Hello,

We are a start-up that scouts and treats potato crops. We need a high-clearance field robot on wheels that straddles one potato ridge, follows it by itself and looks down on the plants. We plan five a year. The first must be with growers next season, so they can't wait for long tooling. Growers live far from us, so a fault must be cured on the farm by swapping a unit with hand tools.

Rows are 750 mm apart. A ridge is 200 mm high, 150 mm wide on top and 550 mm at its foot. Leaves reach 600 mm above the furrow. As the crop grows we want to raise the robot by at least 100 mm; by hand will do. It travels in a van: at most 1.5 m long, 1.0 m wide and 1.5 m high, and 140 kg without a tool.

It should work at 1 m/s on slopes up to 5 degrees, cross 15 degree headland banks about 3 m long, and stay put there with the power off. One charge must last four hours at a mean draw of 350 W, tool excluded. The supply is 48 V.

Our tools weigh up to 30 kg. They hang over the ridge from four M8 bolts on 200 x 120 mm, and take 48 V at 10 A and CAN. Our lidar is 103 mm across, with a central 1/4-20 thread and two pin holes 88.9 mm apart; it must see the row ahead. The satellite antenna has a 5/8-11 thread.

People walk beside it. They must be able to stop it from either side and by radio, within 0.5 m. Expect dust, spray, mud and 35 °C.

We assemble in our own workshop. Within reach are foundries, moulders, machinists, gear cutters, fabricators, printers, platers, rubber and wood shops, and electronics assemblers.

Regards

---

**What the ridge and the van leave**

With rows 750 mm apart and a ridge foot of 550 mm, each furrow is 200 mm wide. I set the track at 724 mm with 100 mm tyres. Each tyre then runs 37 mm from the straddled ridge and 63 mm from the next one.

I budget 135 kg for the robot, 2 kg of it for cables, and work the loads with 165 kg including the tool. That is 1,620 N. On a 15 degree bank 419 N pulls downhill. Soft soil may add a tenth of the weight, 162 N. I also allow for a 600 N sideways knock on a furrow wall.

**Two driven wheels, two casters**

Four driven wheels would grip better. A drive with its wheel is about 13 kg and a caster 3.5 kg, so two more drives bring 135 kg to 154 kg before any steering motor. That breaks the limit. Two driven wheels in front steer by their speed difference, and two bought 200 mm casters trail.

The price is uneven holding torque. The casters take no side force, so on a bank one drive wheel may carry most of the pull. With the centre of mass about 0.432 m behind the axle, the worst heading asks 419 × √(0.5² + (0.432/0.724)²) × 0.195 = 64 N m of one wheel.

**A drive that fits beside the ridge**

A motor under the box with a chain down the leg would keep the wheel slim, but the chain's length would change whenever the leg is set. So each wheel has its motor and gears on its own axle.

The 390 mm tyre turns at 60 rpm for 1.22 m/s. A 400 W, 3,000 rpm motor gives 1.3 N m. One planetary stage of 12, 30 and 72 teeth gives 7:1, so only 9 N m. Two stages in one ring give 49:1 and 64 N m before losses; I rate the wheel at 50 N m, and 100 N m for seconds. Work on 5 degrees needs about 37 N m at the worst heading, and the bank about 79 N m.

The gears are case-hardened 16MnCr5, the shafts and ring 42CrMo4, and the housings turned 6061. A 1.5 N m spring brake on the rotor holds 1.5 × 49 = 73 N m at the wheel. Two 32005 taper bearings, back to back, carry the wheel. Their lines of pressure meet the axle about 29 mm apart, so the 600 N knock puts roughly 600 × 195 / 29 = 4 kN on each, against a static rating near 32 kN.

**One post for each wheel**

A fork round each drive wheel would need a second adjustable post, which would also sweep the next row's leaves. I hang the wheel outside a single post.

The post is 35 mm square 304 tube with a 3 mm wall. It slides in a 40 mm sleeve and is clamped by two M8 bolts through a slot. Pins in rows of holes would be simpler, but they rattle and allow only steps. At 18 N m each bolt pulls about 11 kN, so friction at 0.15 holds 3.3 kN, against some 480 N of standing wheel load. The slot's ends are the stops.

Front legs travel 150 mm. Rear legs go from 25 mm up to 125 mm down, so the box can be raised level by 125 mm. Let down fully, a front post sees 600 × 0.518 = 311 N m from the knock and 477 × 0.112 = 53 N m from the wheel's overhang. Together that is about 108 MPa in the slotted section, against 205 MPa yield.

**Frames that carry the leg loads**

The box's underside is 930 mm above the ground. Side frames take fore and aft loads; a leg frame at each corner takes side loads. They are 3.04 mm stainless 304, laser cut and folded. Aluminium would be lighter, but it softens beside the welds that join sleeves, gussets and sills.

Bars of 6.35 mm stiffen the diagonals, and gussets lead the drive's torque into the sill. For the 600 N knock with the legs down I estimate 177 MPa in the diagonal, still to be tested. Local stress may pass yield in the corner between sill and rear sleeve, and at the edges of the flange clamps. A crack there could drop the robot on someone, so the rear doubler and flange bars are 6.35 mm thick, a third more than 4.76 mm plate would give. Whether that is enough isn't shown yet: before release, a frame with its legs let down must outlast repeated 600 N knocks on them, from the side and from ahead, or both must be made heavier still. The weld there is dressed smooth, and both places are inspected after the first season.

**Box, tool and eyes**

The box is folded 5052, 3.04 mm thick, with foam at the corners and sealant in the seams. Two filtered fans draw air across the electronics. The motor controller and 24 V converter sit on a bare plate that spreads their heat into the floor.

Slotted 30 mm rails under the floor carry the camera, the light and a 6.35 mm tool plate, all of which can be shifted along. The camera's filter is 703 mm above the ground. The lidar leans 12 degrees forward, so its middle plane meets the ground about 6 m ahead; set level, that plane would never reach the row.

**Making five a year**

Sheet is laser cut and folded, rails and tubes are sawn, drive housings and shafts are turned, and the lidar pedestal is printed. Castings or mouldings would need tools that five sets a year don't justify. An internal broach for the ring gear would be another, so its teeth are shaped with a stock cutter, and the ring is ordered first. Wheels, casters, motor elements, brakes, battery and control units are bought.

**Power and stopping**

A 48 V, 40 Ah pack holds 1,920 Wh, or 5.5 hours at 350 W. At 330 x 250 x 150 mm it passes the 400 x 560 mm hatch, and clears the nearest cables by 5 mm. A stop button in each side recess and a radio receiver feed a two-channel relay. The drives ramp down at 1.8 m/s²; after 1 s two contactors open and the brakes drop. From 1.2 m/s that takes 1.2² / (2 × 1.8) = 0.4 m. The radio's delay needs more room, so the controller caps the speed at 1 m/s: 1² / (2 × 1.8) = 0.28 m. Above 5 degrees the speed is held to 0.6 m/s. Down the bank, the limit of 100 N m on both motors' braking leaves (100 / 0.195 − 419) / 165 = 0.57 m/s², so stopping takes 0.6² / (2 × 0.57) = 0.32 m.

**Cables, assembly and repair**

Each drive has a power and a feedback cable with keyed M12 plugs under the floor. A loop holds 200 mm of slack for 150 mm of leg travel. Once its wheel is off, a drive comes away with four M8 screws, two plugs and one cable tie, which is cut and replaced.

The floor is fitted out first, then the ends and hood go on. The welded side frames and the leg frames follow, then the legs with their drives and casters, the wheels, the tool beams with the camera, and the lidar. The battery goes in through the roof hatch, which also gives access to the fuses, and the lid with the satellite antenna closes it.

**Check against the brief**

The model that follows lacks a sensor for people at the tail. Its release waits for that, for the frame's test and for the points left open below.

- Ridge and row: met driving forward, with 37 mm from tyre to ridge foot and just under 30 mm from the motor cables to the ridge's flank. Missed when it backs up: a caster that swings round inward cuts about 17 mm deep into the ridge's flank. The driving program, which isn't part of the model, must bar reverse in the row.
- 600 mm leaves: met under the camera at 703 mm. Between the motor cables only about 255 mm is clear, so wide foliage brushes cables and motors. How wide it spreads must be asked of the buyer; if it reaches the cables, they need a smooth guard, which isn't drawn yet.
- Raising by 100 mm: met, 125 mm level.
- Van size: met, 1,349 mm long, about 875 mm wide and 1,317 mm high.
- 140 kg: 135 kg estimated; to be weighed.
- 1 m/s on 5 degrees: met by calculation, 1 m/s at 37 of 50 N m, but with no margin in slope, as the speed drops to 0.6 m/s just above 5 degrees.
- 15 degree bank: missed for now, though the torque and the brakes suffice. Nose up, weight moves off the drive wheels. With the legs let down, standing braked then needs a grip of about 0.7 and climbing almost 0.9, so both are missed on loose soil. Tail first, climbing needs about 0.4 and standing less. So the program is to back it straight up, turn it on the level top and drive it straight down. But it mustn't back up by itself without a sensor for people at the tail. Which one tells people from the bank's grass, through mud and spray, is still to be worked out, and so is its way into the safety relay, whose sockets are all taken. In soft soil the climb takes (419 + 162) / 2 × 0.195 = 57 N m a wheel. A crest too narrow to turn on is still missed: the buyer has to say whether there are any, and for those more weight must move over the drive wheels. Grip on loose soil and motor heat are to be tested.
- Four hours: met, with 5.5 hours from a new battery and 48 × 40 × 0.8 / 350 = 4.4 hours when aged to 80%. A 30 Ah pack would last 4.1 hours new, and only 3.3 by then.
- Tool load, bolts, 48 V, 10 A and CAN: provided. A 10 A fuse would have no reserve for a steady 10 A, so the tool has one of 15 A, and an M23 socket for 28 A, which no M12 motor plug fits; that and the 30 kg load are to be tested.
- Lidar and antenna threads: met, with a 1/4-20 screw, two pins 88.9 mm apart and a 5/8-11 stud. Seeing and following the row: to be tested.
- Stop within 0.5 m, from both sides and by radio: by calculation 0.32 m down the bank and 0.28 m from 1 m/s, which leaves only 220 ms for the delay of radio and relay. Both must be chosen for that; to be tested.
- Dust, spray, mud and 35 °C: to be tested.
- Farm repair by swapping units: met for the drives. Not shown for the units in the box: the motor controller, the 24 V converter, the contactors, the Ethernet switch and some of the computer's screws lie beyond the hatch's edges, so a way in for hand tools must be worked out.
- First robots next season: depends on the ring gear's delivery, on the frame outlasting its knocks, on the sensor at the tail and on the other points left open above.

design.py (build123d, millimetres) builds the pieces and their assembly, and ends with product, the parts list, where each made piece names the folder of its shop programs. Its other words: bodies: what moves as one, the first standing still; joins: how the copies of a body hold; joints: a tree, each at 0 in the pose drawn; stops: copies that meet at the end of a range; couples: gears, screws, belts and cables; rolls: how it runs on the floor; cables: drawn only; order: each copy with the way it comes from, and how far; show: about six seconds of the product at work; along: threaded on before the wire is fixed; carries: the load of its use; yearly: how many are made in a year; spec: the ratings, loads, sizes and flows of such a product; drives: what moves each axis; tools: tool points with their payload. Part 1 of 4:

FILE: design.py
"""A high-clearance field robot with two driven wheels and two casters. X right, Y forward, Z up."""

from functools import cache
from math import acos, atan2, cos, degrees, hypot, pi, radians, sin, tan

from build123d import *


# ---------------------------------------------------------------- sizes

T = 3.04  # sheet of the box and the frames
PLATE, HEAVY = 4.76, 6.35
BEND_R, SOFT_R = 4, 12  # inner radii: flanges, and the box's round edges
KNEE = BEND_R + T
RELIEF, BEND_LEAD = 3, 0.5  # a bend ends in a relief, or starts that far from an inside corner
EDGE_BREAK = 0.3  # on the cut edges of sheet metal, rails and sleeves; drawn on the rails and the large outer sheets only
M3_CLEAR, M4_CLEAR, M5_CLEAR, M6_CLEAR, M8_CLEAR, M10_CLEAR = 3.4, 4.5, 5.5, 6.6, 9, 11
CLINCH_HOLE, GLAND_HOLE, GLAND_THREAD, BUTTON_HOLE, SOCKET_HOLE = 8.7, 12.5, 8, 22.3, 16.3
SIDES = (1, -1)  # right, left; or front, rear

# Box: heights are taken from its underside
DECK = 930
HALF_W, HALF_L, BOX_H = 382, 515, 220
SKIRT_H = 20
EAR_X, EAR_SPAN = 350, (35, 203)
EAR_LEVELS = (58, 184)
EAR_SCREWS = [(s * 363, h) for s in SIDES for h in EAR_LEVELS]
END_HALF, END_WING, END_FOOT, END_TOP = 366, 374, 50, 30
TAB_X, TAB_W, TAB_TOP = 239, 66, 44
TAB_SCREWS = [(s * (TAB_X + d), 32) for s in SIDES for d in (-22, 22)]
SILL_SCREWS, SILL_Y = (-TAB_X, 0, TAB_X), 480
FLANGE_BAR, FLANGE_BAR_X, FLANGE_BAR_Y, FLANGE_PITCH = (106, 32), (145, 321), 494, 70  # under both flanges of each leg frame
FLANGE_HOLES = [(s * FLANGE_PITCH / 2, -4) for s in SIDES]
FLANGE_SCREWS = [(s * x + u, FLANGE_BAR_Y + v) for s in SIDES for x in FLANGE_BAR_X for u, v in FLANGE_HOLES]
FOOT_HOLES = [(x, SILL_Y) for x in SILL_SCREWS] + FLANGE_SCREWS
SEAM, CORNER_SEAL_T, CORNER_SQUEEZE = 1.5, 12, 2.5  # gap for seam sealant; closed-cell foam in the four corners
DRAIN, DRAINS = 3, [(a * 290, b * 452) for a in SIDES for b in SIDES]  # for condensed water
CORNER_WINDOW = [(347, 53, 10), (347, 188, 14), (188, 78, 14), (188, 53, 10)]
NAME_WINDOW = [(73, 51, 6), (234, 161, 14), (234, 188, 14)]
PANE_T, RIVET_HOLE, PANE_HOLE = 3, 4.1, 5
PANE_X, TIE_H = HALF_W - T, -64
CORNER_PANE = [(355, 40, 4), (355, 204, 4), (318, 204, 4), (160, 95, 4), (160, 40, 4)]
NAME_PANE = [(84, 33, 4), (84, 48, 4), (242, 157, 4), (242, 207, 4)]
CORNER_RIVETS = [(250, 140), (172, 90), (174, 48), (322, 194)]
NAME_RIVETS = [(0, 41), (0, 198), *[(s * x, h) for s in SIDES for x, h in ((74, 41), (187, 198), (232, 198))]]
TRUSS_TOP, TRUSS_SILL = 187, 99
TRUSS_WINDOWS = [  # all webs lean 45 degrees
    [(464, TRUSS_TOP, 6), (338, TRUSS_TOP, 4), (464, 61, 4)],
    [(285, TRUSS_TOP, 6), (173, TRUSS_TOP, 4), (261, TRUSS_SILL, 6), (373, TRUSS_SILL, 4)],
    [(222, 48, 4), (424, 48, 4), (406, 66, 4), (222, 66, 4)]]
MIDDLE_WINDOW = [(211, TRUSS_SILL, 4), (123, TRUSS_TOP, 6)]
MIDDLE_PANE = [(244, 88, 3), (132, 200, 3)]
SIDE_PANE = [(478, 43, 3), (478, 200, 3), (138, 200, 3), (262, 76, 3), (212, 76, 3), (212, 43, 3)]
RECESS_X, RECESS_Y, RECESS_H = 320, 181, 80
RECESS_SCREWS = [(RECESS_X - 22, s * 70) for s in SIDES]
FLOOR_HALF_L, LIP_HALF_L, FLOOR_LIP, FLOOR_TOP = 499, 510, 41, 2 * T
UPRIGHT_Y, UPRIGHT_W, SIDE_TAB_Y, SIDE_TAB_W = 200, 24, 345, 56
SIDE_SCREWS = [(s * y, 30) for s in SIDES for y in (UPRIGHT_Y, SIDE_TAB_Y)]
LID_Y, LID_SIZE, HATCH_SIZE = -20, (456, 630), (400, 560)
GASKET_T, GASKET_SET, LID_SPACER = 3, 2, (6.4, 12)  # closed-cell foam, squeezed by a third down to the spacers
LID_PITCH = 140
LID_SCREWS = [(s * 214, k * LID_PITCH) for s in SIDES for k in range(-2, 3)] + [(a * LID_PITCH / 2, b * 298) for a in SIDES for b in SIDES]
CORNER_POINTS = [(s * 492, h) for s in SIDES for h in EAR_LEVELS]  # M6 points for antennas and cable clips, in both sides; cap screws close the free ones
WHIP_AT = CORNER_POINTS[1]
CORNER_SCREWS = [(s, y, h) for s in SIDES for y, h in CORNER_POINTS if (s, y, h) != (1, *WHIP_AT)]

# Slotted rails, 30 x 30 with 8 mm slots
RAIL, RAIL_CORE = 30, 6.8
RAIL_SLOT = [(4.1, 15), (4.1, 12.8), (8.25, 12.8), (8.25, 9.8), (4.45, 6)]
RAIL_X = 250
ROOF_RAIL_L, TOOL_RAIL_L, FLOOR_RAIL_L = 2 * HALF_L, 840, 560
CROSS_RAIL_L, BEAM_L, CAMERA_POST_L = 2 * RAIL_X - RAIL - 1, 2 * RAIL_X + RAIL, 135
CROSS_RAIL_Y, BEAM_Y = -360, 160
TOOL_Y, TOOL_SPAN, TOOL_PLATE = -60, 200, (300, 230)  # a plate for tools hangs on two more beams, behind the light
TOOL_PLATE_SCREWS = [(a * 125, b * TOOL_SPAN / 2) for a in SIDES for b in SIDES]
TOOL_HOLES = [(a * 100, b * 60) for a in SIDES for b in SIDES]  # for a tool's four M8 bolts
MOUNT_RAILS_Y, BATTERY_RAILS_Y = (-400, -120), (20, 180)
ROOF_SCREWS = [(s * RAIL_X, y) for s in SIDES for y in (-440, 0, 440)]
CROSS_SCREWS = [(s * 180, CROSS_RAIL_Y) for s in SIDES]
TOOL_RAIL_SCREWS = [(s * RAIL_X, y) for s in SIDES for y in (-360, 60, 380)]
FLOOR_RAIL_SCREWS = [(s * 210, y) for y in MOUNT_RAILS_Y + BATTERY_RAILS_Y for s in SIDES]
LIGHT_SCREW_X, LIGHT_SIZE = 150, (480, 75, 35)
BEAM_HOLES = [s * x for s in SIDES for x in (RAIL_X, LIGHT_SCREW_X)]
POST_HOLES = (15, 48, 88, 118)  # from the camera post's top: beam, light, camera twice

# Side and leg frames: heights from the box's underside
FRAME_H = 430
FRAME_X = HALF_W + T
UPRIGHT_IN, NODE_X, FLANGE_W = 365, 372, 24
LEG_LEAN, LEG_TIP_X, LEG_BAR_W, RUNG_W = 29, 95, 18, 10
RUNGS = (-116, -219, -322)
LEG_TOP_BAR, LEG_FOOT_BAR = 19, 16
HIGH_NODES, LOW_NODES = (-20, *RUNGS[:2]), (RUNGS[2], LEG_FOOT_BAR / 2 - FRAME_H)
NODES = (*HIGH_NODES, *LOW_NODES)
EYE_H, EYE_SCREWS = -268, (-9, 9)
EYE_NODES = tuple(EYE_H + d for d in EYE_SCREWS)
SILL_H, SILL_MID_H, HEADER_H = 60, 45, 42
DIAGONAL_BAR_W, LUG_W = 15, 14


def diagonal(h):
    """Middle of the leg frame's diagonal at height h."""
    return LEG_TIP_X - h * tan(radians(LEG_LEAN))


DIAGONAL_SCREWS = [(diagonal(h), h) for h in HIGH_NODES]

# Legs: heights from the ground. Each is set by hand with the frame jacked up, and held by two M8 clamp bolts
SILL_Z = DECK - FRAME_H
SLEEVE, SLEEVE_WALL, POST, POST_WALL = 40, 2, 35, 3
POST_X, POST_Y = 250, HALF_L - T - SLEEVE / 2
TRACK = 2 * (HALF_W - SLEEVE / 2)
POST_SET = (SLEEVE - POST) / 2 - SLEEVE_WALL  # the clamp draws the post against the sleeve's front wall
FRONT_TRAVEL, REAR_TRAVEL = (0, 150), (-25, 125)  # downward from where the box stands level
SLOT_W, TIP_GROOVE = 8.5, 1
FRONT_SLEEVE_Z, REAR_SLEEVE_Z = (368, 698), (365, 625)
FRONT_CLAMPS_Z, REAR_CLAMPS_Z = (381, 475), (387, 455)
SLEEVE_SLOT_W, SLEEVE_SLOT_Z, JIG_HOLE, JIG_H = 4, (402, 450), 5, 10
LOCK_WASHER = (8.7, 13.5, 2)  # wedge-locking pairs
NUT_BAR, NUT_BAR_END = (20, 10), 13
POST_BORE = POST - 2 * POST_WALL
PAD_SIZE, PAD_Y = (POST_BORE - 1, 40, POST_BORE - NUT_BAR[1] + 1), 34  # sponge that keeps the nut bar in place while its bolts are out
NUT_BAR_HOLES = (0, REAR_CLAMPS_Z[1] - REAR_CLAMPS_Z[0], FRONT_CLAMPS_Z[1] - FRONT_CLAMPS_Z[0])
SLEEVE_SCREWS = [(POST_X, RUNGS[2]), (POST_X, -280)]  # the upper one where the diagonal crosses the sleeve
GUSSET_SCREWS = [(diagonal(RUNGS[2]) + 3, RUNGS[2]), (diagonal(NODES[-1]), NODES[-1])]
COLLAR_H, STRAP_FOOT_Z = 24, 397
SILL_FLANGE_Y, DOUBLER_Y, DOUBLER_H = 450, (280, 507), 56
SILL_END_Y = POST_Y - SLEEVE / 2  # at the rear the sill's flange and its doubler run on to the sleeve
STRAP_RUN = (HALF_W + T / 2 - POST_X - SLEEVE / 2, SILL_Z - STRAP_FOOT_Z)
FOOT_Z, FOOT_H, FOOT_W, FOOT_IN, FOOT_REBATE, FOOT_SCREW_Y = 282, 18, 70, 24, 3, 26
FRONT_POST_Z = (FOOT_Z + FOOT_H, FRONT_CLAMPS_Z[1] + FRONT_TRAVEL[1] + 20)
CASTER_H, CASTER_D, CASTER_W, TRAIL = 245, 200, 50, 70
CASTER_PLATE, CASTER_PITCH, CASTER_PLATE_T, CASTER_TOP_T = (110, 135), (80, 105), HEAVY, 4  # EN 12532 top plate, for four M10 bolts
REAR_POST_Z = (CASTER_H + CASTER_PLATE_T, REAR_CLAMPS_Z[1] + REAR_TRAVEL[1] + 15)

# Drive: stations along the axle, from the robot's middle plane
TYRE_D, TYRE_W, LUG_H, LUGS = 390, 100, 12, 15
AXLE_Z, AXLE_Y = TYRE_D / 2, POST_Y + POST_SET
RIM_SEAT, RIM_W, RIM_FLANGE = 202, 63.5, 224  # rim 2.50 x 8
WHEEL_PCD, HUB_PILOT = 100, 60
SEAT_HOLE, SEAT_MOUTH, SEAT_H, SEAT_CONE = 11.5, 16, 6, tan(radians(60)) / 2  # the disc's embossed 60 degree bolt seats
WHEEL_BOLT_D, WHEEL_BOLT_L = 10, 12
CAP_X, CAN_X, BRACKET_X, BRACKET_T = 198, 202, 268, 18
CAN_D, EYE_D, GEAR_CASE_D = 105, 122, 96
CAP_PILOT, CAN_PILOT, RING_PILOT, PILOT_PLAY = 86, 98, 75, 0.03
CAP_PCD, MOTOR_PCD, GEAR_PCD = 95, 113, 83
NECK_H, NECK_BLEND = FOOT_Z + FOOT_REBATE - AXLE_Z, 20
HEAD_T, HEAD_H = 2 * BRACKET_T, 28  # the neck ends in a head that reaches toward the wheel, for two rows of screws
HEAD_SCREWS = [(s * FOOT_SCREW_Y, z) for z in (BRACKET_T / 2, HEAD_T - BRACKET_T / 2) for s in SIDES]
BRAKE_X, WALL_X, WALL_T, BRAKE_D, BRAKE_PCD = 214, 230, 10, 63, 55
RELEASE_PCD, RELEASE_PLUG = 52, (8, 1, 8)  # the brake's hand release screws lie behind two M8 x 1 plugs in the cap
STACK_X, STACK_L, STATOR_D, ROTOR_D, ROTOR_SEAT = 248, 16, 90, 54, 20
MOTOR_BEARING, PILOT_BEARING, HUB_BEARING, CASTER_BEARING = (15, 28, 7), (6, 13, 5), (25, 47, 15), (20, 42, 12)
REAR_BEARING_X, FRONT_BEARING_X, WAVE_T = 233, 273.2, 0.6
SHAFT_X, SHAFT_END_X, BRAKE_SEAT, BRAKE_FLAT = 218, 284.3, 12, 5
MAGNET_D, MAGNET_H, MAGNET_SUNK = 6, 2.5, 1.2
HOLDER_X, HOLDER_D, HOLDER_SEAT, HOLDER_DEEP = 212, 9.5, 6, 5.5  # an aluminium holder keeps the magnet 4.8 from the steel shaft, which would short its poles
MODULE, SUN_Z, PLANET_Z, RING_Z, SHIFT, BACKLASH = 1, 12, 30, 72, 0.3, 0.05
RING_BORE, ORBIT, STAGE = 70, MODULE * (SUN_Z + PLANET_Z) / 2, 1 + RING_Z / SUN_Z
SUN_L, HEX_AF, HEX_L, HEX_PLAY, BOND_PLAY = 14, 8, 7.8, 0.12, 0.02
SUN_SEAT, SUN_PILOT_L = 9.5, 2.5  # a ground pilot centres each sun, and its hexagon drives
SUN_PILOT = SUN_SEAT - BOND_PLAY
PLANET_W, PLANET_PLAY, NEEDLE_D, PIN_D, PIN_HOLE, PIN_HEAD = 12, 0.15, 12, 8, 7.98, (14, 1.5)
CARRIER_D, CARRIER_T, CARRIER_X, OUTPUT_X = 58, 8, 298.8, 321.3
RING_X, HOUSING_X, HOUSING_END_X, GEAR_SCREW_X = 284, 330, 374.5, 336
HUB_BEARING_X, CUP_W, SPACER_L, CLIP_T = 330.5, 11.5, 6, 1.75  # two tapered roller bearings, back to back
CLIP_X = HUB_BEARING_X + HUB_BEARING[2]
SEAL = (40, 52, 7)
HUB_X, HUB_FLANGE_X, DISC_X, DISC_T, HUB_END_X, HUB_D = CLIP_X + SPACER_L + HUB_BEARING[2], 375.5, 387, 3, 392, 124
KEY, KEY_X, KEY_SUNK = (8, 7, 22), 378.5, 4  # DIN 6885
WASHER_D, WASHER_T = 40, 6
MOTOR_GLANDS = [(s * 13, -30) for s in SIDES]
LEAD_HOLE, LEAD_HOLES = 8, [(s * 14, 34) for s in SIDES]  # across from the glands, so that the leads have slack for the cap to come off
SHAFT_HOLE, SCREW_WELL, NECK_THREAD_L, CAP_THREAD_L = 24, 9, 20, 10
ROTOR_GRIP, HEX_DEEP, RING_PILOT_L = ROTOR_SEAT + 0.04, 9, 3.2
NEEDLE_SEAT, PILOT_SEAT = NEEDLE_D - 0.03, PILOT_BEARING[1] - 0.01  # press fits
MOTOR_JOURNAL, MOTOR_SEAT = MOTOR_BEARING[0] + 0.005, MOTOR_BEARING[1] + 0.01  # k5 and H6, for bearings of clearance C3; the wave washer preloads both outer rings
HUB_JOURNAL, HUB_SEAT = HUB_BEARING[0] + 0.01, HUB_BEARING[1] - 0.02  # k5 and N7
STATOR_SEAT = STATOR_D + 0.06  # bonded, as a press fit would let go in the warm aluminium
ENCODER_D, ENCODER_PITCH, BOARD_T, SPACER_H = 44, 34, 1.6, 6
ENCODER_PLUG = (0, -16)

# On the roof
PEDESTAL_Y, PEDESTAL_BASE, PEDESTAL_H, LIDAR_TILT = 430, (150, 140, 12), 86, 12
PEDESTAL_SCREWS, PEDESTAL_SEAT = [(a * 64, b * 46) for a in SIDES for b in SIDES], 8
BOSS_X, BOSS_H, LEDGE = 72, 36, (88, 70, 36)  # side bosses, and the front ledge's width, reach and height; the pedestal is printed in one piece
LEDGE_SCREWS, LIDAR_COLLAR, COLLAR_DEEP = [(s * 36, 64) for s in SIDES], 116, 9
LIDAR_D, LIDAR_BANDS, LIDAR_PINS = 103, (19, 40, 13), 88.9
LIDAR_GRIP, LIDAR_HEAD, SINK_82 = 18, 13.5, 1 / tan(radians(41))
ROUTER_AT, ROUTER_SIZE = (-90, -40), (215, 300, 58)
ROUTER_PLUG, ANTENNA_PLUG = (-60, -164, 40), (0, -60, 12)
ROUTER_SCREWS = [(a * 80, b * 120) for a in SIDES for b in SIDES]
ANTENNA_AT, MOUNT_D, MOUNT_BASE, MOUNT_H, MOUNT_PCD = (135, 65), 96, 8, 56, 76
ANTENNA_W, ANTENNA_R, ANTENNA_H = 145, 28, 50
STUD_D, STUD_PITCH, STUD_L = 15.875, 25.4 / 11, 18  # 5/8-11 survey thread

# In the box
RAIL_TOP = FLOOR_TOP + RAIL
BATTERY_SIZE, BATTERY_Y, STRAP_SCREW_X, STRAP_W = (330, 250, 150), sum(BATTERY_RAILS_Y) / 2, 186, 30
GRIP_X, GRIP_L, GRIP_H = 70, 124, 22
BATTERY_TOP = GASKET_SET + BATTERY_SIZE[2]
BUFFER_H, BUFFER_X = 15, 240
SHELF_Y, SHELF_SIZE = -255, (520, 430)
SHELF_TOP = RAIL_TOP + BUFFER_H + PLATE
POWER_Y, POWER_SIZE = 335, (460, 170)
POWER_TOP = FLOOR_TOP + PLATE
POWER_SCREWS = [(a * 220, b * 75) for a in SIDES for b in SIDES]
LUG_T, SOCKET_H = 4, 8
UNITS = {  # length, width, height, sockets on top, places on the plate
    "Computer": (220, 170, 80, 4, [(-110, -50)]),
    "Ethernet switch": (130, 80, 30, 5, [(130, -135)]),
    "Satellite receiver": (100, 70, 35, 3, [(130, -40)]),
    "Converter 12 V": (100, 70, 32, 4, [(0, 140)]),
    "Safety relay": (130, 45, 90, 9, [(150, 70)]),
    "Charge fuse": (60, 30, 28, 2, [(150, 140)]),
    "Main fuse": (60, 30, 28, 2, [(150, 185)]),
    "Auxiliary fuse": (60, 30, 28, 3, [(150, 20)]),
    "Tool fuse": (60, 30, 28, 2, [(0, 70)]),
    "Minus busbar": (90, 26, 20, 5, [(0, 196)]),
    "Converter 24 V": (140, 90, 38, 3, [(-140, 0)]),
    "Motor controller": (140, 130, 32, 10, [(35, 0)]),
    "Contactor": (62, 44, 58, 4, [(175, -26), (175, 26)]),
    "Precharge resistor": (50, 26, 16, 2, [(165, 67)])}
ON_SHELF, ON_POWER = list(UNITS)[:10], list(UNITS)[10:]
BOARD_AT, BOARD_SIZE = (-135, 145), (110, 100)  # all fuses lie under the hatch
BOARD_HOLES = [(x, s * 45) for x in (-50, 0, 50) for s in SIDES]
BOARD_PLUGS = {name: (x, y) for y, row in ((-34, ("supply", "computer", "relay", "left fan", "right fan")), (34, ("light", "controller", "left brake", "right brake", "enable")))
               for name, x in zip(row, range(-34, 35, 17))}
INLET_PEG, INLET_PEGS = 3, [(s * 6.17, -3.18) for s in SIDES]  # the supply's header, a Mega-Fit 76829, stands on two pegs
FAN, FAN_H, FAN_PITCH, GUARD_T, GUARD_WIRE, FANS_AT = 60, 25, 50, 3, 1.6, [(s * 320, -300) for s in SIDES]
FAN_HOLES = [(a * FAN_PITCH / 2, b * FAN_PITCH / 2) for a in SIDES for b in SIDES]
FAN_SCREWS = [(x + u, y + v) for x, y in FANS_AT for u, v in FAN_HOLES]
PANEL_H, BLOCK_DEEP, ISOLATOR_BOSS, PANEL_BOSS = 44, 32, 16, 12
STOP_REACH = 40  # the stop buttons stand so far off the wall that a flat hand on the box's side presses them
PANEL_HOLES = BUTTON_AT, SOCKET_AT, ISOLATOR_AT = [(y, PANEL_H) for y in (120, 40, -45)]  # on the left: radio stop, reset button, stop button
FRONT_ROW_Y = 445
FLOOR_GLANDS = [(-150, FRONT_ROW_Y), (150, FRONT_ROW_Y), (-90, -450), (60, -450), (305, 260), (330, 430)]
POWER_SOCKETS, SIGNAL_SOCKETS = [[(s * x, FRONT_ROW_Y) for s in SIDES] for x in (70, 102)]
TOOL_SOCKET, TOOL_SOCKET_D, TOOL_SOCKET_HOLE = (195, FRONT_ROW_Y), 20, 20.3
FLOOR_SOCKETS = [*POWER_SOCKETS, *SIGNAL_SOCKETS]
SOCKET_THREAD, SOCKET_NOSE, ELBOW_H, ELBOW_L = 11, (4, 14), 28, 34  # M12 connectors, IEC 61076-2


# ---------------------------------------------------------------- sketch helpers

def rounded(corners):
    """A face through corners (u, v) or (u, v, radius)."""
    ends = []
    for before, here, after in zip([corners[-1], *corners], corners, [*corners[1:], corners[0]]):
        p, r = Vector(*here[:2]), here[2] if len(here) > 2 else 0
        a, b = (Vector(*before[:2]) - p).normalized(), (Vector(*after[:2]) - p).normalized()
        half = acos(max(-1, min(1, a.dot(b)))) / 2
        ends.append((p + a * (r / tan(half)), p + (a + b).normalized() * (r / sin(half) - r), p + b * (r / tan(half))) if r else (p,))
    edges = [Edge.make_three_point_arc(*e) for e in ends if len(e) > 1]
    edges += [Edge.make_line(a[-1], b[0]) for a, b in zip(ends, [*ends[1:], ends[0]]) if (a[-1] - b[0]).length > 1e-6]
    face = Face(Wire(edges))
    return face if face.normal_at().Z > 0 else -face


def flipped(corners):
    return [(-c[0], *c[1:]) for c in reversed(corners)]


def mirrored(corners):
    return [*corners, *flipped(corners)]


def symmetric(corners):
    return rounded(mirrored(corners))


def bent(*path, t=T):
    """Section of bent sheet, which lies to the left of the path; a corner is (u, v, inner radius)."""
    points = [Vector(*p[:2]) for p in path]
    lefts = [Vector(0, 0, 1).cross((b - a).normalized()) for a, b in zip(points, points[1:])]
    near, far = [], []
    for corner, p, a, b in zip(path, points, [lefts[0], *lefts], [*lefts, lefts[-1]]):
        q, r, turn = p + (a + b) * (t / (1 + a.dot(b))), corner[2] if len(corner) > 2 else 0, a.cross(b).Z
        near.append((p.X, p.Y, r + t * (turn > 0.01)))
        far.append((q.X, q.Y, r + t * (turn < -0.01)))
    return rounded(near + far[::-1])


def span(u0, u1, v0, v1, r=0):
    return rounded([(u0, v0, r), (u1, v0, r), (u1, v1, r), (u0, v1, r)])


def around(pcd, count, start=0):
    return [(pcd / 2 * cos(radians(start + 360 * k / count)), pcd / 2 * sin(radians(start + 360 * k / count))) for k in range(count)]


def shifted(points, by):
    return [(u + by[0], v + by[1]) for u, v in points]


def holes(d, points, plane=Plane.XY, depth=2000, both=True):
    """Drills the part in hand: right through, or to a depth along the plane's normal."""
    with BuildSketch(plane) as bores:
        with Locations(*points):
            Circle(d / 2)
    extrude(bores.sketch, depth, both=both, mode=Mode.SUBTRACT)


def blind(d, points, plane, depth):
    holes(d, points, plane, -depth, both=False)


def tapped(d, pitch, points, plane, depth):
    """Blind threads, drilled three pitches deeper."""
    blind(d, points, plane, depth)
    blind(round(d - pitch, 1), points, plane, depth + 3 * pitch)


def chamfered(profile):
    """The (diameter, z) corners of a turned profile whose corners may carry a chamfer."""
    out = []
    for before, here, after in zip([profile[-1], *profile], profile, [*profile[1:], profile[0]]):
        for other in (before, after) if len(here) > 2 else ():
            step = here[2] / hypot((other[0] - here[0]) / 2, other[1] - here[1])
            out.append((here[0] + (other[0] - here[0]) * step, here[1] + (other[1] - here[1]) * step))
        out += [here] * (len(here) == 2)
    return out


def turn(profile, mode=Mode.ADD):
    """Revolves a profile of (diameter, z, chamfer) about Z."""
    revolve(Plane.XZ * rounded([(d / 2, z) for d, z in chamfered(profile)]), Axis.Z, mode=mode)


def tube(bore, outside, length, edge=0.3):
    return [(bore, 0, edge), (outside, 0, edge), (outside, length, edge), (bore, length, edge)] if edge else [(bore, 0), (outside, 0), (outside, length), (bore, length)]


def hexagon(flats, z0, z1, mode=Mode.ADD):
    with BuildSketch(Plane.XY.offset(z0)) as section:
        RegularPolygon(flats / 2, 6, major_radius=False)
    extrude(section.sketch, z1 - z0, mode=mode)


def tooth_points(teeth, shift, root, tip, backlash, phase=0.0):
    """For each involute tooth, its two flanks from root to tip and back: root, foot, middle and tip of each."""
    base = MODULE * teeth / 2 * cos(radians(20))
    roll = lambda r: tan(acos(min(base / r, 1))) - acos(min(base / r, 1))
    half = lambda r: (pi / 2 + 2 * shift * tan(radians(20)) - backlash / MODULE) / teeth + roll(MODULE * teeth / 2) - roll(r)
    foot = max(root, base)
    radii = [root] * (root < foot) + [foot, foot + 0.4 * (tip - foot), tip]
    at = lambda r, a: (r * cos(a), r * sin(a))
    return [([at(r, a - half(r)) for r in radii], [at(r, a + half(r)) for r in radii[::-1]]) for a in (2 * pi * (k + phase) / teeth for k in range(teeth))]


def gear(*sizes):
    flanks, edges = tooth_points(*sizes), []
    for (up, down), (following, _) in zip(flanks, [*flanks[1:], flanks[0]]):
        edges += [Edge.make_line(*up[:2])] * (len(up) > 3) + [Edge.make_three_point_arc(*up[-3:]), Edge.make_line(up[-1], down[0])]
        edges += [Edge.make_three_point_arc(*down[:3])] + [Edge.make_line(*down[-2:])] * (len(up) > 3) + [Edge.make_line(down[-1], following[0])]
    return Face(Wire(edges))


def break_edges(sheet, size):
    """Breaks the outline and the windows of the sheet in hand, on both faces; size 0 leaves them as they are cut."""
    normals = {}
    for face in sheet.faces():
        for edge in face.edges():
            normals.setdefault(edge, []).append(face.normal_at(edge @ 0.5))
    if size:
        chamfer([edge for edge, ways in normals.items() if ways[0].dot(ways[-1]) < 0.9 and not edge.is_closed and abs(edge.length - T) > 0.01], size)


def flat(face, thickness, *drillings):
    """A plate of that outline, with holes as (diameter, points)."""
    with BuildPart() as plate:
        extrude(face, thickness)
        for d, points in drillings:
            holes(d, points)
    return plate.part


def turned(profile):
    with BuildPart() as body:
        turn(profile)
    return body.part


# ---------------------------------------------------------------- box

def make_hood(edge=EDGE_BREAK):
    body_half = HALF_L - BEND_R
    with BuildPart() as hood:
        with BuildSketch(Plane.XZ):
            add(bent((HALF_W, SKIRT_H), (HALF_W, BOX_H, SOFT_R), (-HALF_W, BOX_H, SOFT_R), (-HALF_W, SKIRT_H)))
        extrude(amount=body_half, both=True)
        with BuildSketch(Plane.XY.offset(EAR_SPAN[0])):  # four ears fold round the end panels
            add(bent((HALF_W, body_half - T), (HALF_W, HALF_L + T, BEND_R - BEND_LEAD), (EAR_X, HALF_L + T)))
            mirror(about=Plane.XZ)
            mirror(about=Plane.YZ)
        extrude(amount=EAR_SPAN[1] - EAR_SPAN[0])
        fillet([e for e in hood.edges().filter_by(Axis.Y) if abs(abs(e.center().X) - EAR_X) < 0.01], 14)
        with BuildSketch(Plane.YZ):  # truss windows and recess
            for window in TRUSS_WINDOWS:
                add([rounded(window), rounded(flipped(window))])
            add([symmetric(MIDDLE_WINDOW), span(-RECESS_Y, RECESS_Y, 0, RECESS_H, 6)])
        extrude(amount=HALF_W, both=True, mode=Mode.SUBTRACT)
        with BuildSketch(Plane.XY.offset(BOX_H)):
            with Locations((0, LID_Y)):
                RectangleRounded(*HATCH_SIZE, 10)
        extrude(amount=-T, mode=Mode.SUBTRACT)
        holes(M6_CLEAR, EAR_SCREWS, Plane.XZ)
        holes(M6_CLEAR, SIDE_SCREWS, Plane.YZ)
        holes(M6_CLEAR, [WHIP_AT], Plane.YZ, both=False)
        for side in SIDES:
            holes(CLINCH_HOLE, [(y, h) for s, y, h in CORNER_SCREWS if s == side], Plane.YZ, side * HALF_W, both=False)
        holes(M6_CLEAR, ROOF_SCREWS + CROSS_SCREWS)
        holes(CLINCH_HOLE, shifted(LID_SCREWS, (0, LID_Y)) + shifted(PEDESTAL_SCREWS, (0, PEDESTAL_Y)))
        break_edges(hood, edge)
    return hood.part


def make_end_panel(edge=EDGE_BREAK):
    with BuildPart() as panel:
        with BuildSketch(Plane.YZ):
            add(bent((-END_FOOT, 0), (0, 0, SOFT_R), (0, BOX_H - T, BEND_R), (-END_TOP, BOX_H - T)))
        extrude(amount=END_HALF, both=True)
        with BuildSketch(Plane.XZ):
            add(span(-END_WING, END_WING, SKIRT_H, BOX_H - 15, 4))
        extrude(amount=T)
        with BuildSketch(Plane.XZ):
            add([rounded(CORNER_WINDOW), rounded(flipped(CORNER_WINDOW)), symmetric(NAME_WINDOW)])
        extrude(amount=T, mode=Mode.SUBTRACT)
        holes(RIVET_HOLE, mirrored(CORNER_RIVETS) + NAME_RIVETS, Plane.XZ)
        holes(CLINCH_HOLE, EAR_SCREWS + TAB_SCREWS, Plane.XZ)
        holes(M6_CLEAR, shifted(FOOT_HOLES, (0, -HALF_L)), depth=T)
        break_edges(panel, edge)
    return panel.part


def make_roof_bead():
    """Sealant in the seam between the roof and an end panel."""
    with BuildPart() as bead:
        with BuildSketch(Plane.YZ):
            add(rounded([(-BEND_R, BOX_H), (-2.5, BOX_H), (-0.4, BOX_H - 4), (-0.4, BOX_H - 9), (-BEND_R, BOX_H - 9)]))
            with Locations((-KNEE, BOX_H - T - KNEE)):
                Circle(KNEE, mode=Mode.SUBTRACT)
        extrude(amount=END_HALF, both=True)
    return bead.part


def make_corner_seal():
    """Stuck behind the end panel's wing; floor and hood squeeze it against the ends of the panel's flanges."""
    inner, outer, top = END_HALF - CORNER_SQUEEZE, PANE_X + CORNER_SQUEEZE, BOX_H - T + CORNER_SQUEEZE
    with BuildPart() as seal:
        with BuildSketch():
            add(rounded([(inner, T + 1), (outer - T, T + 1, 6), (outer - T, FLOOR_LIP), (outer, FLOOR_LIP), (outer, top, SOFT_R + CORNER_SQUEEZE), (inner, top)]))
            with Locations(*[(x, h) for x, h in EAR_SCREWS if x > 0]):
                Circle(6, mode=Mode.SUBTRACT)
        extrude(amount=CORNER_SEAL_T)
    return seal.part


def make_floor(edge=EDGE_BREAK):
    side = HALF_W - T
    with BuildPart() as floor:
        with BuildSketch(Plane.XZ):
            add(bent((-side, FLOOR_LIP), (-side, T, BEND_R), (side, T, BEND_R), (side, FLOOR_LIP)))
        extrude(amount=FLOOR_HALF_L, both=True)
        with BuildSketch(Plane.YZ.offset(side - T), Plane.YZ.offset(-side)):  # the lips run on into the corners
            add(span(-LIP_HALF_L, LIP_HALF_L, T + KNEE + 1, FLOOR_LIP, 2))
        extrude(amount=T)
        with BuildSketch():
            add(span(RECESS_X, HALF_W + 10, -RECESS_Y, RECESS_Y, 4))
            mirror(about=Plane.YZ)
            with Locations(*FANS_AT):  # fan grilles
                for k in range(-2, 3):
                    with Locations((0, 10 * k)):
                        SlotOverall(54 - 5 * k * k, 6)
        extrude(amount=FLOOR_LIP, mode=Mode.SUBTRACT)
        holes(CLINCH_HOLE, SIDE_SCREWS, Plane.YZ)
        holes(CLINCH_HOLE, [(x, s * y) for x, y in FOOT_HOLES for s in SIDES])
        holes(M6_CLEAR, TOOL_RAIL_SCREWS + FLOOR_RAIL_SCREWS + mirrored(RECESS_SCREWS))
        holes(M4_CLEAR, shifted(POWER_SCREWS, (0, POWER_Y)) + FAN_SCREWS)
        holes(GLAND_HOLE, FLOOR_GLANDS)
        holes(SOCKET_HOLE, FLOOR_SOCKETS)
        holes(TOOL_SOCKET_HOLE, [TOOL_SOCKET])
        holes(DRAIN, DRAINS)
        break_edges(floor, edge)
    return floor.part


RECESS_DEEP, RECESS_HALF = PANE_X - RECESS_X, RECESS_Y - BEND_R - RELIEF


def recess_plan(depth):
    return bent((depth, -RECESS_Y), (0, -RECESS_Y, BEND_R), (0, RECESS_Y, BEND_R), (depth, RECESS_Y))


def make_recess_wall(edge=EDGE_BREAK):
    """Closes the notch in the box's side, and carries the stop button. Its face is at x = 0; its edges end a seam's width from floor and hood."""
    root, mouth, low, high = BEND_R + 1, RECESS_DEEP - SEAM, FLOOR_TOP + SEAM, RECESS_H - SEAM
    wing = [(root, low), (mouth - T, low, 3), (mouth - T, FLOOR_LIP + SEAM), (mouth, FLOOR_LIP + SEAM), (mouth, high), (root, high)]
    with BuildPart() as wall:
        with BuildSketch(Plane.XZ):
            add(bent((-36, FLOOR_TOP), (0, FLOOR_TOP, BEND_R), (0, RECESS_H, BEND_R), (mouth, RECESS_H)))
        extrude(amount=RECESS_HALF, both=True)
        extrude(Plane.XY.offset(RECESS_H) * span(root, mouth, -RECESS_Y - T, RECESS_Y + T), T)
        extrude(Plane.XY.offset(FLOOR_TOP + KNEE + 2) * recess_plan(root), RECESS_H - BEND_R - FLOOR_TOP - KNEE - 4)
        with BuildSketch(Plane.XZ.offset(RECESS_Y), Plane.XZ.offset(-RECESS_Y - T)):
            add(rounded(wing))
        extrude(amount=T)
        holes(BUTTON_HOLE, PANEL_HOLES, Plane.YZ)
        holes(CLINCH_HOLE, shifted(RECESS_SCREWS, (-RECESS_X, 0)))
        break_edges(wall, edge)
    return wall.part


def make_recess_bead():
    """Sealant in the recess wall's seams and bend reliefs."""
    wall, side = make_recess_wall(edge=0), RECESS_Y + T
    with BuildPart() as bead:
        extrude(Plane.XY.offset(FLOOR_TOP) * recess_plan(RECESS_DEEP), RECESS_H - FLOOR_TOP)
        extrude(Plane.XY.offset(RECESS_H) * rounded([(RECESS_DEEP, -side), (RECESS_DEEP, side), (-T, side, KNEE), (-T, -side, KNEE)]), T)
        extrude(span(-T, RECESS_DEEP - SEAM, -RECESS_HALF, RECESS_HALF), BOX_H, mode=Mode.SUBTRACT)
        add(wall, mode=Mode.SUBTRACT)
        with BuildSketch(Plane.XZ):  # the floor's lip
            add(rounded([(0, 0), (RECESS_DEEP, 0), (RECESS_DEEP, FLOOR_LIP), (RECESS_DEEP - T, FLOOR_LIP), (RECESS_DEEP - T, FLOOR_TOP, BEND_R), (0, FLOOR_TOP)]))
        extrude(amount=side, both=True, mode=Mode.SUBTRACT)
    return bead.part


def make_lid(edge=EDGE_BREAK):
    with BuildPart() as lid:
        with BuildSketch():
            RectangleRounded(*LID_SIZE, 12)
        extrude(amount=T)
        holes(M6_CLEAR, LID_SCREWS)
        holes(M4_CLEAR, shifted(ROUTER_SCREWS, ROUTER_AT))
        holes(CLINCH_HOLE, shifted(around(MOUNT_PCD, 4, 45), ANTENNA_AT))
        break_edges(lid, edge)
    return lid.part


def make_lid_gasket():
    with BuildPart() as gasket:
        with BuildSketch():
            RectangleRounded(LID_SIZE[0] - 4, LID_SIZE[1] - 4, 10)
            RectangleRounded(HATCH_SIZE[0] + 4, HATCH_SIZE[1] + 4, 12, mode=Mode.SUBTRACT)
        extrude(amount=GASKET_T)
        holes(LID_SPACER[1] + 0.5, LID_SCREWS)
    return gasket.part


def make_corner_pane():
    return flat(rounded(CORNER_PANE), PANE_T, (PANE_HOLE, CORNER_RIVETS))


def make_name_pane():
    return flat(symmetric(NAME_PANE), PANE_T, (PANE_HOLE, NAME_RIVETS))


def make_middle_pane():
    return flat(symmetric(MIDDLE_PANE), PANE_T)


def make_side_pane():
    return flat(rounded(SIDE_PANE), PANE_T)


# ---------------------------------------------------------------- rails

def rail_outline():
    quarter = [(RAIL / 2, RAIL / 2, 2), *RAIL_SLOT, *flipped(RAIL_SLOT)]
    return [(u * c - v * s, u * s + v * c, *r) for c, s in ((1, 0), (0, 1), (-1, 0), (0, -1)) for u, v, *r in quarter]


def rail(length, drilled=()):
    with BuildPart() as profile:
        with BuildSketch(Plane.YZ):
            add(rounded(rail_outline()))
            Circle(RAIL_CORE / 2, mode=Mode.SUBTRACT)
        extrude(amount=length / 2, both=True)
        chamfer([edge for end in profile.faces().filter_by(Axis.X) for edge in end.edges()], EDGE_BREAK)
        if drilled:
            holes(M6_CLEAR, [(x, 0) for x in drilled])
    return profile.part


def make_roof_rail():
    return rail(ROOF_RAIL_L)


def make_cross_rail():
    return rail(CROSS_RAIL_L)


def make_tool_rail():
    return rail(TOOL_RAIL_L)


def make_floor_rail():
    return rail(FLOOR_RAIL_L)


def make_tool_beam():
    return rail(BEAM_L, BEAM_HOLES)


def make_tool_plate():
    return flat(centred(TOOL_PLATE, 10), HEAVY, (M6_CLEAR, TOOL_PLATE_SCREWS), (M8_CLEAR, TOOL_HOLES))


def make_camera_post():
    return rail(CAMERA_POST_L, [CAMERA_POST_L / 2 - d for d in POST_HOLES])


# ---------------------------------------------------------------- frames and legs

def side_frame(hand, edge):
    """Its inner face is at x = 0; the right one's front is toward +Y."""
    end, root = HALF_L - KNEE, T - KNEE
    inner, outer = UPRIGHT_Y - UPRIGHT_W / 2, UPRIGHT_Y + UPRIGHT_W / 2
    tab0, tab1, middle = SIDE_TAB_Y - SIDE_TAB_W / 2, SIDE_TAB_Y + SIDE_TAB_W / 2, SILL_MID_H - FRAME_H
    notch = lambda y0, y1, h: [(y0, h, 1.4), (y1, h, 1.4)]  # bend relief
    foot = lambda sill: [(sill, KNEE - FRAME_H), *notch(sill, sill + RELIEF, KNEE + 3 - FRAME_H), (sill + RELIEF, -FRAME_H)]
    half = [(end - BEND_LEAD, -FRAME_H), (end - BEND_LEAD, root - BEND_LEAD),
            (tab1 + RELIEF, root - BEND_LEAD), *notch(tab1 + RELIEF, tab1, root - 3), (tab1, TAB_TOP, 6), (tab0, TAB_TOP, 6), *notch(tab0, tab0 - RELIEF, root - 3), (tab0 - RELIEF, root),
            (outer + RELIEF, root), *notch(outer + RELIEF, outer, root - 3), (outer, RECESS_H + 2, 6), (inner, RECESS_H + 2, 6),
            (inner, middle, 10), (inner - 15, middle), *notch(inner - 15, inner - 15 - RELIEF, middle - KNEE - 3), (inner - 15 - RELIEF, middle - KNEE)]
    window = [(outer, SILL_H - FRAME_H, 12), (HALF_L - 25, SILL_H - FRAME_H, 12), (HALF_L - 25, -HEADER_H, 30), (outer, -HEADER_H, 30)]
    nodes = lambda levels: [(NODE_X - HALF_W, h) for h in levels]
    with BuildPart() as frame:
        with BuildSketch(Plane.YZ):
            add(rounded([*foot(SILL_FLANGE_Y), *half, *flipped([*foot(SILL_END_Y), *half])]))
            add([rounded(window), rounded(flipped(window))], mode=Mode.SUBTRACT)
        extrude(amount=T)
        for y0, y1 in ((outer + RELIEF, tab0 - RELIEF), (tab1 + RELIEF, HALF_L - END_FOOT - 5)):  # the floor lies on these flanges
            with BuildSketch(Plane.XZ.offset(-y1), Plane.XZ.offset(y0)):
                add(bent((T, root - 1), (T, T, BEND_R), (T - FLANGE_W, T)))
            extrude(amount=y1 - y0)
        with BuildSketch(Plane.XZ):
            add(bent((T, middle - KNEE - 1), (T, middle, BEND_R), (T - FLANGE_W, middle)))
        extrude(amount=inner - 15 - RELIEF, both=True)
        with BuildSketch(Plane.XZ.offset(-SILL_FLANGE_Y)):
            add(bent((T - FLANGE_W, -FRAME_H), (T, -FRAME_H, BEND_R), (T, KNEE + 1 - FRAME_H)))
        extrude(amount=SILL_FLANGE_Y + SILL_END_Y)
        with BuildSketch(Plane.XY.offset(-FRAME_H)):  # the leg frames are screwed to these
            add(bent((T, end - 1), (T, HALF_L, BEND_R), (UPRIGHT_IN - HALF_W, HALF_L)))
            mirror(about=Plane.XZ)
        extrude(amount=FRAME_H - 10)
        holes(M6_CLEAR, SIDE_SCREWS, Plane.YZ)
        holes(M5_CLEAR, nodes(HIGH_NODES + EYE_NODES), Plane.XZ)
        blind(M5_CLEAR, nodes(LOW_NODES), Plane.XZ, HALF_L)  # in front: clearance, for weld nuts
        blind(5, nodes(LOW_NODES), Plane.XZ, -HALF_L)  # at the rear: tapped, as the sleeve leaves no room for a nut
        break_edges(frame, edge)
        if hand < 0:
            mirror(about=Plane.XZ, mode=Mode.REPLACE)
    return frame.part


def make_side_frame(edge=EDGE_BREAK):
    return side_frame(1, edge)


def make_left_side_frame(edge=EDGE_BREAK):
    return side_frame(-1, edge)


def leg_frame(hand, edge):
    """Its inner face is at y = 0."""
    tab0, tab1, w, root = TAB_X - TAB_W / 2, TAB_X + TAB_W / 2, LEG_BAR_W / 2, -KNEE - BEND_LEAD
    levels = [-LEG_TOP_BAR, *(h + s * RUNG_W / 2 for h in RUNGS for s in SIDES), LEG_FOOT_BAR - FRAME_H]
    outline = [(diagonal(root) - w, root), (diagonal(-FRAME_H) - w, -FRAME_H, 6), (FRAME_X, -FRAME_H), (FRAME_X, root),
               (tab1 + RELIEF, root), (tab1 + RELIEF, -KNEE - 3, 1.4), (tab1, -KNEE - 3, 1.4), (tab1, TAB_TOP, 5), (tab0, TAB_TOP, 5),
               (tab0, -KNEE - 3, 1.4), (tab0 - RELIEF, -KNEE - 3, 1.4), (tab0 - RELIEF, root)]
    with BuildPart() as frame:
        with BuildSketch(Plane.XZ) as plate:
            add(rounded(outline))
            with Locations(((POST_X + diagonal(RUNGS[2])) / 2, RUNGS[2])):
                SlotCenterToCenter(diagonal(RUNGS[2]) - POST_X, LUG_W)
            fillet([v for v in plate.vertices() if abs(abs(v.Y - RUNGS[2]) - LUG_W / 2) < 0.01 and v.X > POST_X + 1], 3)
            for top, bottom in zip(levels[::2], levels[1::2]):
                add(rounded([(diagonal(top) + w, top, 7), (diagonal(bottom) + w, bottom, 8), (UPRIGHT_IN, bottom, 8), (UPRIGHT_IN, top, 36 if top == levels[0] else 8)]), mode=Mode.SUBTRACT)
        extrude(amount=-T)
        toe = FLANGE_BAR_Y - FLANGE_BAR[1] / 2 - HALF_L
        for x0, x1 in ((diagonal(-KNEE) - w + 2, tab0 - RELIEF), (tab1 + RELIEF, HALF_W - BEND_R)):  # the box stands on these flanges; they take the pull of diagonal and upright
            with BuildSketch(Plane.YZ.offset(x0)):
                add(bent((T, -KNEE - 1), (T, 0, BEND_R), (toe, 0)))
            extrude(amount=x1 - x0)
        holes(M6_CLEAR, shifted(FLANGE_SCREWS, (0, -HALF_L)), depth=T)
        holes(M6_CLEAR, TAB_SCREWS, Plane.XZ)
        holes(M5_CLEAR, SLEEVE_SCREWS + GUSSET_SCREWS + DIAGONAL_SCREWS + [(NODE_X, h) for h in NODES + EYE_NODES], Plane.XZ)
        break_edges(frame, edge)
        if hand < 0:
            mirror(about=Plane.YZ, mode=Mode.REPLACE)
    return frame.part


def make_leg_frame_a(edge=EDGE_BREAK):
    return leg_frame(1, edge)


def make_leg_frame_b(edge=EDGE_BREAK):
    return leg_frame(-1, edge)


def make_flange_bar():
    """Clamps a leg frame's flange to the box, right up to its bend."""
    return flat(centred(FLANGE_BAR, 4), HEAVY, (M6_CLEAR, FLANGE_HOLES))


DIAGONAL_BAR_HOLES = [((HIGH_NODES[0] - h) / cos(radians(LEG_LEAN)), 0) for h in HIGH_NODES]


def make_diagonal_bar():
    """Lies behind the front leg frame's diagonal, and runs on to the gusset and the sleeve; its mitred end is welded to both, and takes the leg's side load."""
    half, lean = DIAGONAL_BAR_W / 2, radians(LEG_LEAN)
    mitre = lambda v: ((POST_X - SLEEVE / 2 - DIAGONAL_SCREWS[0][0] + v * cos(lean)) / sin(lean), v)
    return flat(rounded([(-half, -half, 5), mitre(-half), (*mitre(half), 0.5), (-half, half, 5)]), HEAVY, (5, DIAGONAL_BAR_HOLES))


def make_rear_diagonal_bar():
    """Lies behind the rear leg frame's diagonal, and keeps it from buckling."""
    half = DIAGONAL_BAR_W / 2
    return flat(span(-half, DIAGONAL_BAR_HOLES[-1][0] + half, -half, half, 5), HEAVY, (5, DIAGONAL_BAR_HOLES))


def make_lashing_eye():
    with BuildPart() as eye:
        with BuildSketch():
            add(bent((61, PLATE), (-19, PLATE, 6), (-19, -22), t=PLATE))
        extrude(amount=18, both=True)
        fillet(eye.edges().filter_by(Axis.Y).group_by(Axis.X)[-1], 8)
        with BuildSketch(Plane.XZ):
            with Locations((36, 0)):
                SlotOverall(32, 11)
        extrude(amount=-PLATE, mode=Mode.SUBTRACT)
        holes(M5_CLEAR, [(0, d) for d in EYE_SCREWS], Plane.XZ)
    return eye.part


def square_tube(size, wall, z):
    with BuildSketch() as section:
        RectangleRounded(size, size, 2 * wall)
        RectangleRounded(size - 2 * wall, size - 2 * wall, wall, mode=Mode.SUBTRACT)
    extrude(section.sketch, z[1] - z[0])


FRONT_TAPS = [(0, SLEEVE / 2, DECK + h - FRONT_SLEEVE_Z[0]) for _, h in SLEEVE_SCREWS]  # M5, tapped through sheet and sleeve after welding
REAR_TAPS = [(s * (NODE_X - TRACK / 2), -SLEEVE / 2, DECK + h - REAR_SLEEVE_Z[0]) for s in SIDES for h in LOW_NODES]  # for either side of the robot


def sleeve(z, clamps, taps, slot=()):
    with BuildPart() as body:
        square_tube(SLEEVE, SLEEVE_WALL, z)
        blind(M8_CLEAR, [(0, c - z[0]) for c in clamps], Plane.XZ, SLEEVE)
        blind(5, [(x, h) for x, _, h in taps], Plane.XZ, 2 * taps[0][1])
        if slot:
            with BuildSketch(Plane.XZ):
                with Locations((0, sum(slot) / 2 - z[0])):
                    SlotCenterToCenter(slot[1] - slot[0], SLEEVE_SLOT_W, rotation=90)
            extrude(amount=-SLEEVE, mode=Mode.SUBTRACT)
    return body.part

def slot_span(z, clamps, travel):
    """Middles of the slot's round ends along a post; the clamp bolts stop against them."""
    return clamps[0] + travel[0] - z[0] + (SLOT_W - 8) / 2, clamps[1] + travel[1] - z[0] - (SLOT_W - 8) / 2


def post(z, clamps, travel, groove=0):
    with BuildPart() as body:
        square_tube(POST, POST_WALL, z)
        low, high = slot_span(z, clamps, travel)
        with BuildSketch(Plane.XZ):
            with Locations((0, (low + high) / 2)):
                SlotCenterToCenter(high - low, SLOT_W, rotation=90)
        extrude(amount=-POST, mode=Mode.SUBTRACT)
        if groove:  # lets the post's top pass the sleeve screw's tip
            extrude(Plane.XY.offset(high) * span(-SLOT_W / 2, SLOT_W / 2, POST / 2 - groove, POST), z[1], mode=Mode.SUBTRACT)
    return body.part


def make_front_sleeve():
    return sleeve(FRONT_SLEEVE_Z, FRONT_CLAMPS_Z, FRONT_TAPS, SLEEVE_SLOT_Z)


def make_rear_sleeve():
    return sleeve(REAR_SLEEVE_Z, REAR_CLAMPS_Z, REAR_TAPS)


def make_front_post():
    return post(FRONT_POST_Z, FRONT_CLAMPS_Z, FRONT_TRAVEL, TIP_GROOVE)


def make_rear_post():
    return post(REAR_POST_Z, REAR_CLAMPS_Z, REAR_TRAVEL)


def make_nut_bar():
    return flat(span(-NUT_BAR[0] / 2, NUT_BAR[0] / 2, -NUT_BAR_END, NUT_BAR_HOLES[-1] + NUT_BAR_END), NUT_BAR[1], (8, [(0, d) for d in NUT_BAR_HOLES]))


def gusset_edge(h):
    """It follows the diagonal's outer edge."""
    return diagonal(h - FRAME_H) + LEG_BAR_W / 2 - POST_X, h


def gusset_outline(toe, toe_h, blend, *head):
    return rounded([(-SLEEVE / 2, 0), (toe, 0), (toe, toe_h), (*gusset_edge(toe_h), blend), *head, (-SLEEVE / 2, head[-1][1])])


def make_gusset():
    """It runs up to the sleeve's top, where the diagonal bar meets it."""
    side, top = SLEEVE / 2, FRONT_SLEEVE_Z[1] - SILL_Z
    neck = (gusset_edge(0)[0] - side) / tan(radians(LEG_LEAN))
    tapped_holes, clear_holes = (shifted(screws, (-POST_X, FRAME_H)) for screws in (SLEEVE_SCREWS, GUSSET_SCREWS))
    return flat(gusset_outline(UPRIGHT_IN - POST_X, LEG_FOOT_BAR, 4, (side, neck, 20), (side, top)), T, (5, tapped_holes), (M5_CLEAR, clear_holes), (JIG_HOLE, [(0, JIG_H)]))


def make_rear_gusset():
    """With the front gusset, it passes the drive's torque into the side frame's sill."""
    return flat(gusset_outline(HALF_W - HEAVY - POST_X, DOUBLER_H, 20, gusset_edge(160)), HEAVY)


def make_sill_doubler():
    """Welded all round inside the sill, it spreads the rear gusset's load over the end of the sill's flange."""
    (rear, front), step, low = DOUBLER_Y, SILL_FLANGE_Y + RELIEF + 1, KNEE + 1
    return flat(rounded([(rear, low, 6), (step, low, 3), (step, 0), (front, 0), (front, DOUBLER_H), (rear + 70, DOUBLER_H, 40), (rear, 24, 6)]), HEAVY)


def make_rear_doubler():
    """Welded all round inside the sill and to the rear sleeve, it takes the caster leg's fore and aft moment past the flange's bend relief."""
    tip, low = DOUBLER_Y[0], KNEE + 1
    return flat(rounded([(tip, low, 6), (SILL_END_Y, low), (SILL_END_Y, DOUBLER_H), (tip + 70, DOUBLER_H, 40), (tip, 24, 6)]), HEAVY)


def make_brace():
    """Ties the sleeve to the strap; its origin is the upper clamp bolt."""
    strap = lambda x: (x, STRAP_FOOT_Z - FRONT_CLAMPS_Z[1] + (x - SLEEVE / 2) * STRAP_RUN[1] / STRAP_RUN[0] - 4)
    top = SILL_Z - FRONT_CLAMPS_Z[1]
    with BuildPart() as brace:
        with BuildSketch():
            add(rounded([(-20, -19, 3), (30, -19, 60), (*strap(72), 3), (*strap(126), 0), (126, top), (62, top, 20), (44, 14, 20), (-20, 14, 3)]))
            add(rounded([(23, -7, 5), (42, -9, 30), (70, -22, 4), (83, -7, 8), (60, 7, 20), (23, 5, 5)]), mode=Mode.SUBTRACT)
        extrude(amount=T)
        holes(M8_CLEAR, [(0, 0)])
        holes(JIG_HOLE, [(98, 2)])
    return brace.part


def make_strap():
    return flat(span(0, hypot(*STRAP_RUN), -SLEEVE / 2, SLEEVE / 2), T)


def make_collar():
    side = SLEEVE / 2 + T
    with BuildPart() as collar:
        with BuildSketch():
            add(bent((side, side), (-side, side, BEND_R), (-side, -side, BEND_R), (side, -side)))
        extrude(amount=COLLAR_H / 2, both=True)
        holes(M8_CLEAR, [(0, 0)], Plane.XZ)
    return collar.part


def make_knee_plate():
    """Takes the drive's pull from the post into the side frame's sill."""
    toe = HALF_W - POST_X - BEND_R - 6
    return flat(rounded([(-SLEEVE / 2, 0), (-SLEEVE / 2, -20, 10), (toe - 20, -190, 10), (toe, -190), (toe, 0)]), T)


FOOT_SEAT, FOOT_OUT, FOOT_BORE, FOOT_DRAIN = BRACKET_X - POST_X, BRACKET_X + HEAD_T - POST_X, (14, 8), 6
FOOT_SCREWS = [(FOOT_SEAT + z, y) for y, z in HEAD_SCREWS]


def make_post_foot():
    with BuildPart() as foot:
        extrude(span(-FOOT_IN, FOOT_OUT, -FOOT_W / 2, FOOT_W / 2), FOOT_H)
        extrude(span(FOOT_SEAT, FOOT_OUT, -FOOT_W / 2, FOOT_W / 2), FOOT_REBATE, mode=Mode.SUBTRACT)
        holes(M8_CLEAR, FOOT_SCREWS)
        blind(FOOT_BORE[0], FOOT_SCREWS, Plane.XY.offset(FOOT_H), FOOT_BORE[1])
        holes(FOOT_DRAIN, [(0, 0)])  # drains the post
    return foot.part


CASTER_BOLTS = [(a * CASTER_PITCH[0] / 2, b * CASTER_PITCH[1] / 2) for a in SIDES for b in SIDES]


def make_caster_plate():
    return flat(span(-CASTER_PLATE[0] / 2, CASTER_PLATE[0] / 2, -CASTER_PLATE[1] / 2, CASTER_PLATE[1] / 2, 12), CASTER_PLATE_T, (M10_CLEAR, CASTER_BOLTS), (M8_CLEAR, [(0, 0)]))


def make_caster_rib():
    return flat(rounded([(0, 6), (6, 0), (34, 0), (34, 6), (6, 62), (0, 62)]), T)


# ---------------------------------------------------------------- drive: Z runs outward along the axle, Y up

BRACKET_RECESS, RING_RECESS = FRONT_BEARING_X - BRACKET_X, BRACKET_X + BRACKET_T - RING_X
BRACKET_BORE = [(0, 0), (CAN_PILOT + 1, 0), (CAN_PILOT, 0.5), (CAN_PILOT, BRACKET_RECESS), (MOTOR_SEAT + 1, BRACKET_RECESS), (MOTOR_SEAT, BRACKET_RECESS + 0.5),
                (MOTOR_SEAT, BRACKET_RECESS + MOTOR_BEARING[2]), (SHAFT_HOLE, BRACKET_RECESS + MOTOR_BEARING[2]), (SHAFT_HOLE, BRACKET_T - RING_RECESS),
                (GEAR_CASE_D, BRACKET_T - RING_RECESS), (GEAR_CASE_D, BRACKET_T - 0.5), (GEAR_CASE_D + 1, BRACKET_T), (0, BRACKET_T)]


def bracket_outline(blend=NECK_BLEND):
    with BuildSketch() as outline:
        Circle(EYE_D / 2)
        add(span(-FOOT_W / 2, FOOT_W / 2, 0, NECK_H))
        fillet(outline.vertices().filter_by_position(Axis.Y, 10, NECK_H - 10), blend)
    return outline.sketch.face()


def make_motor_bracket():
    with BuildPart() as bracket:
        extrude(bracket_outline(), BRACKET_T)
        extrude(span(-FOOT_W / 2, FOOT_W / 2, NECK_H - HEAD_H, NECK_H), HEAD_T)
        turn(BRACKET_BORE, Mode.SUBTRACT)
        holes(4, around(MOTOR_PCD, 6))
        holes(5, around(GEAR_PCD, 6, 30))
        tapped(8, 1.25, [(x, -z) for x, z in HEAD_SCREWS], Plane((0, NECK_H, 0), (1, 0, 0), (0, 1, 0)), NECK_THREAD_L)
    return bracket.part


SEAL_GROOVE_W, SEAL_GROOVE_DEEP = 2, 1.2  # for O-rings of 1.5
CAN_L, CAN_FLANGE_T = BRACKET_X - CAN_X, 6
CAN_GROOVE, CAP_GROOVE = (CAN_PILOT - 2 * SEAL_GROOVE_DEEP, CAN_L + 1.5), (CAP_PILOT - 2 * SEAL_GROOVE_DEEP, CAN_X - CAP_X + 2)
CAN = [(CAP_PILOT, 0, 0.8), (CAN_D, 0, 0.3), (CAN_D, CAN_L - CAN_FLANGE_T), (EYE_D, CAN_L - CAN_FLANGE_T, 0.5), (EYE_D, CAN_L, 0.3), (CAN_PILOT - PILOT_PLAY, CAN_L),
       (CAN_PILOT - PILOT_PLAY, CAN_L + 5, 0.4), (STATOR_SEAT, CAN_L + 5, 0.5), (STATOR_SEAT, STACK_X - CAN_X), (CAP_PILOT, STACK_X - CAN_X), (CAP_PILOT, WALL_X + WALL_T - CAN_X),
       (MOTOR_SEAT, WALL_X + WALL_T - CAN_X, 0.4), (MOTOR_SEAT, REAR_BEARING_X - WAVE_T - CAN_X), (22, REAR_BEARING_X - WAVE_T - CAN_X), (22, WALL_X - CAN_X), (CAP_PILOT, WALL_X - CAN_X)]
CAP = [(0, 0), (CAN_D, 0, 1), (CAN_D, CAN_X - CAP_X, 0.3), (CAP_PILOT - PILOT_PLAY, CAN_X - CAP_X), (CAP_PILOT - PILOT_PLAY, 10, 0.4), (80, 10), (80, CAN_X - CAP_X), (0, CAN_X - CAP_X)]


def seal_groove(d, z):
    turn([(d, z), (d + 3, z), (d + 3, z + SEAL_GROOVE_W), (d, z + SEAL_GROOVE_W)], Mode.SUBTRACT)
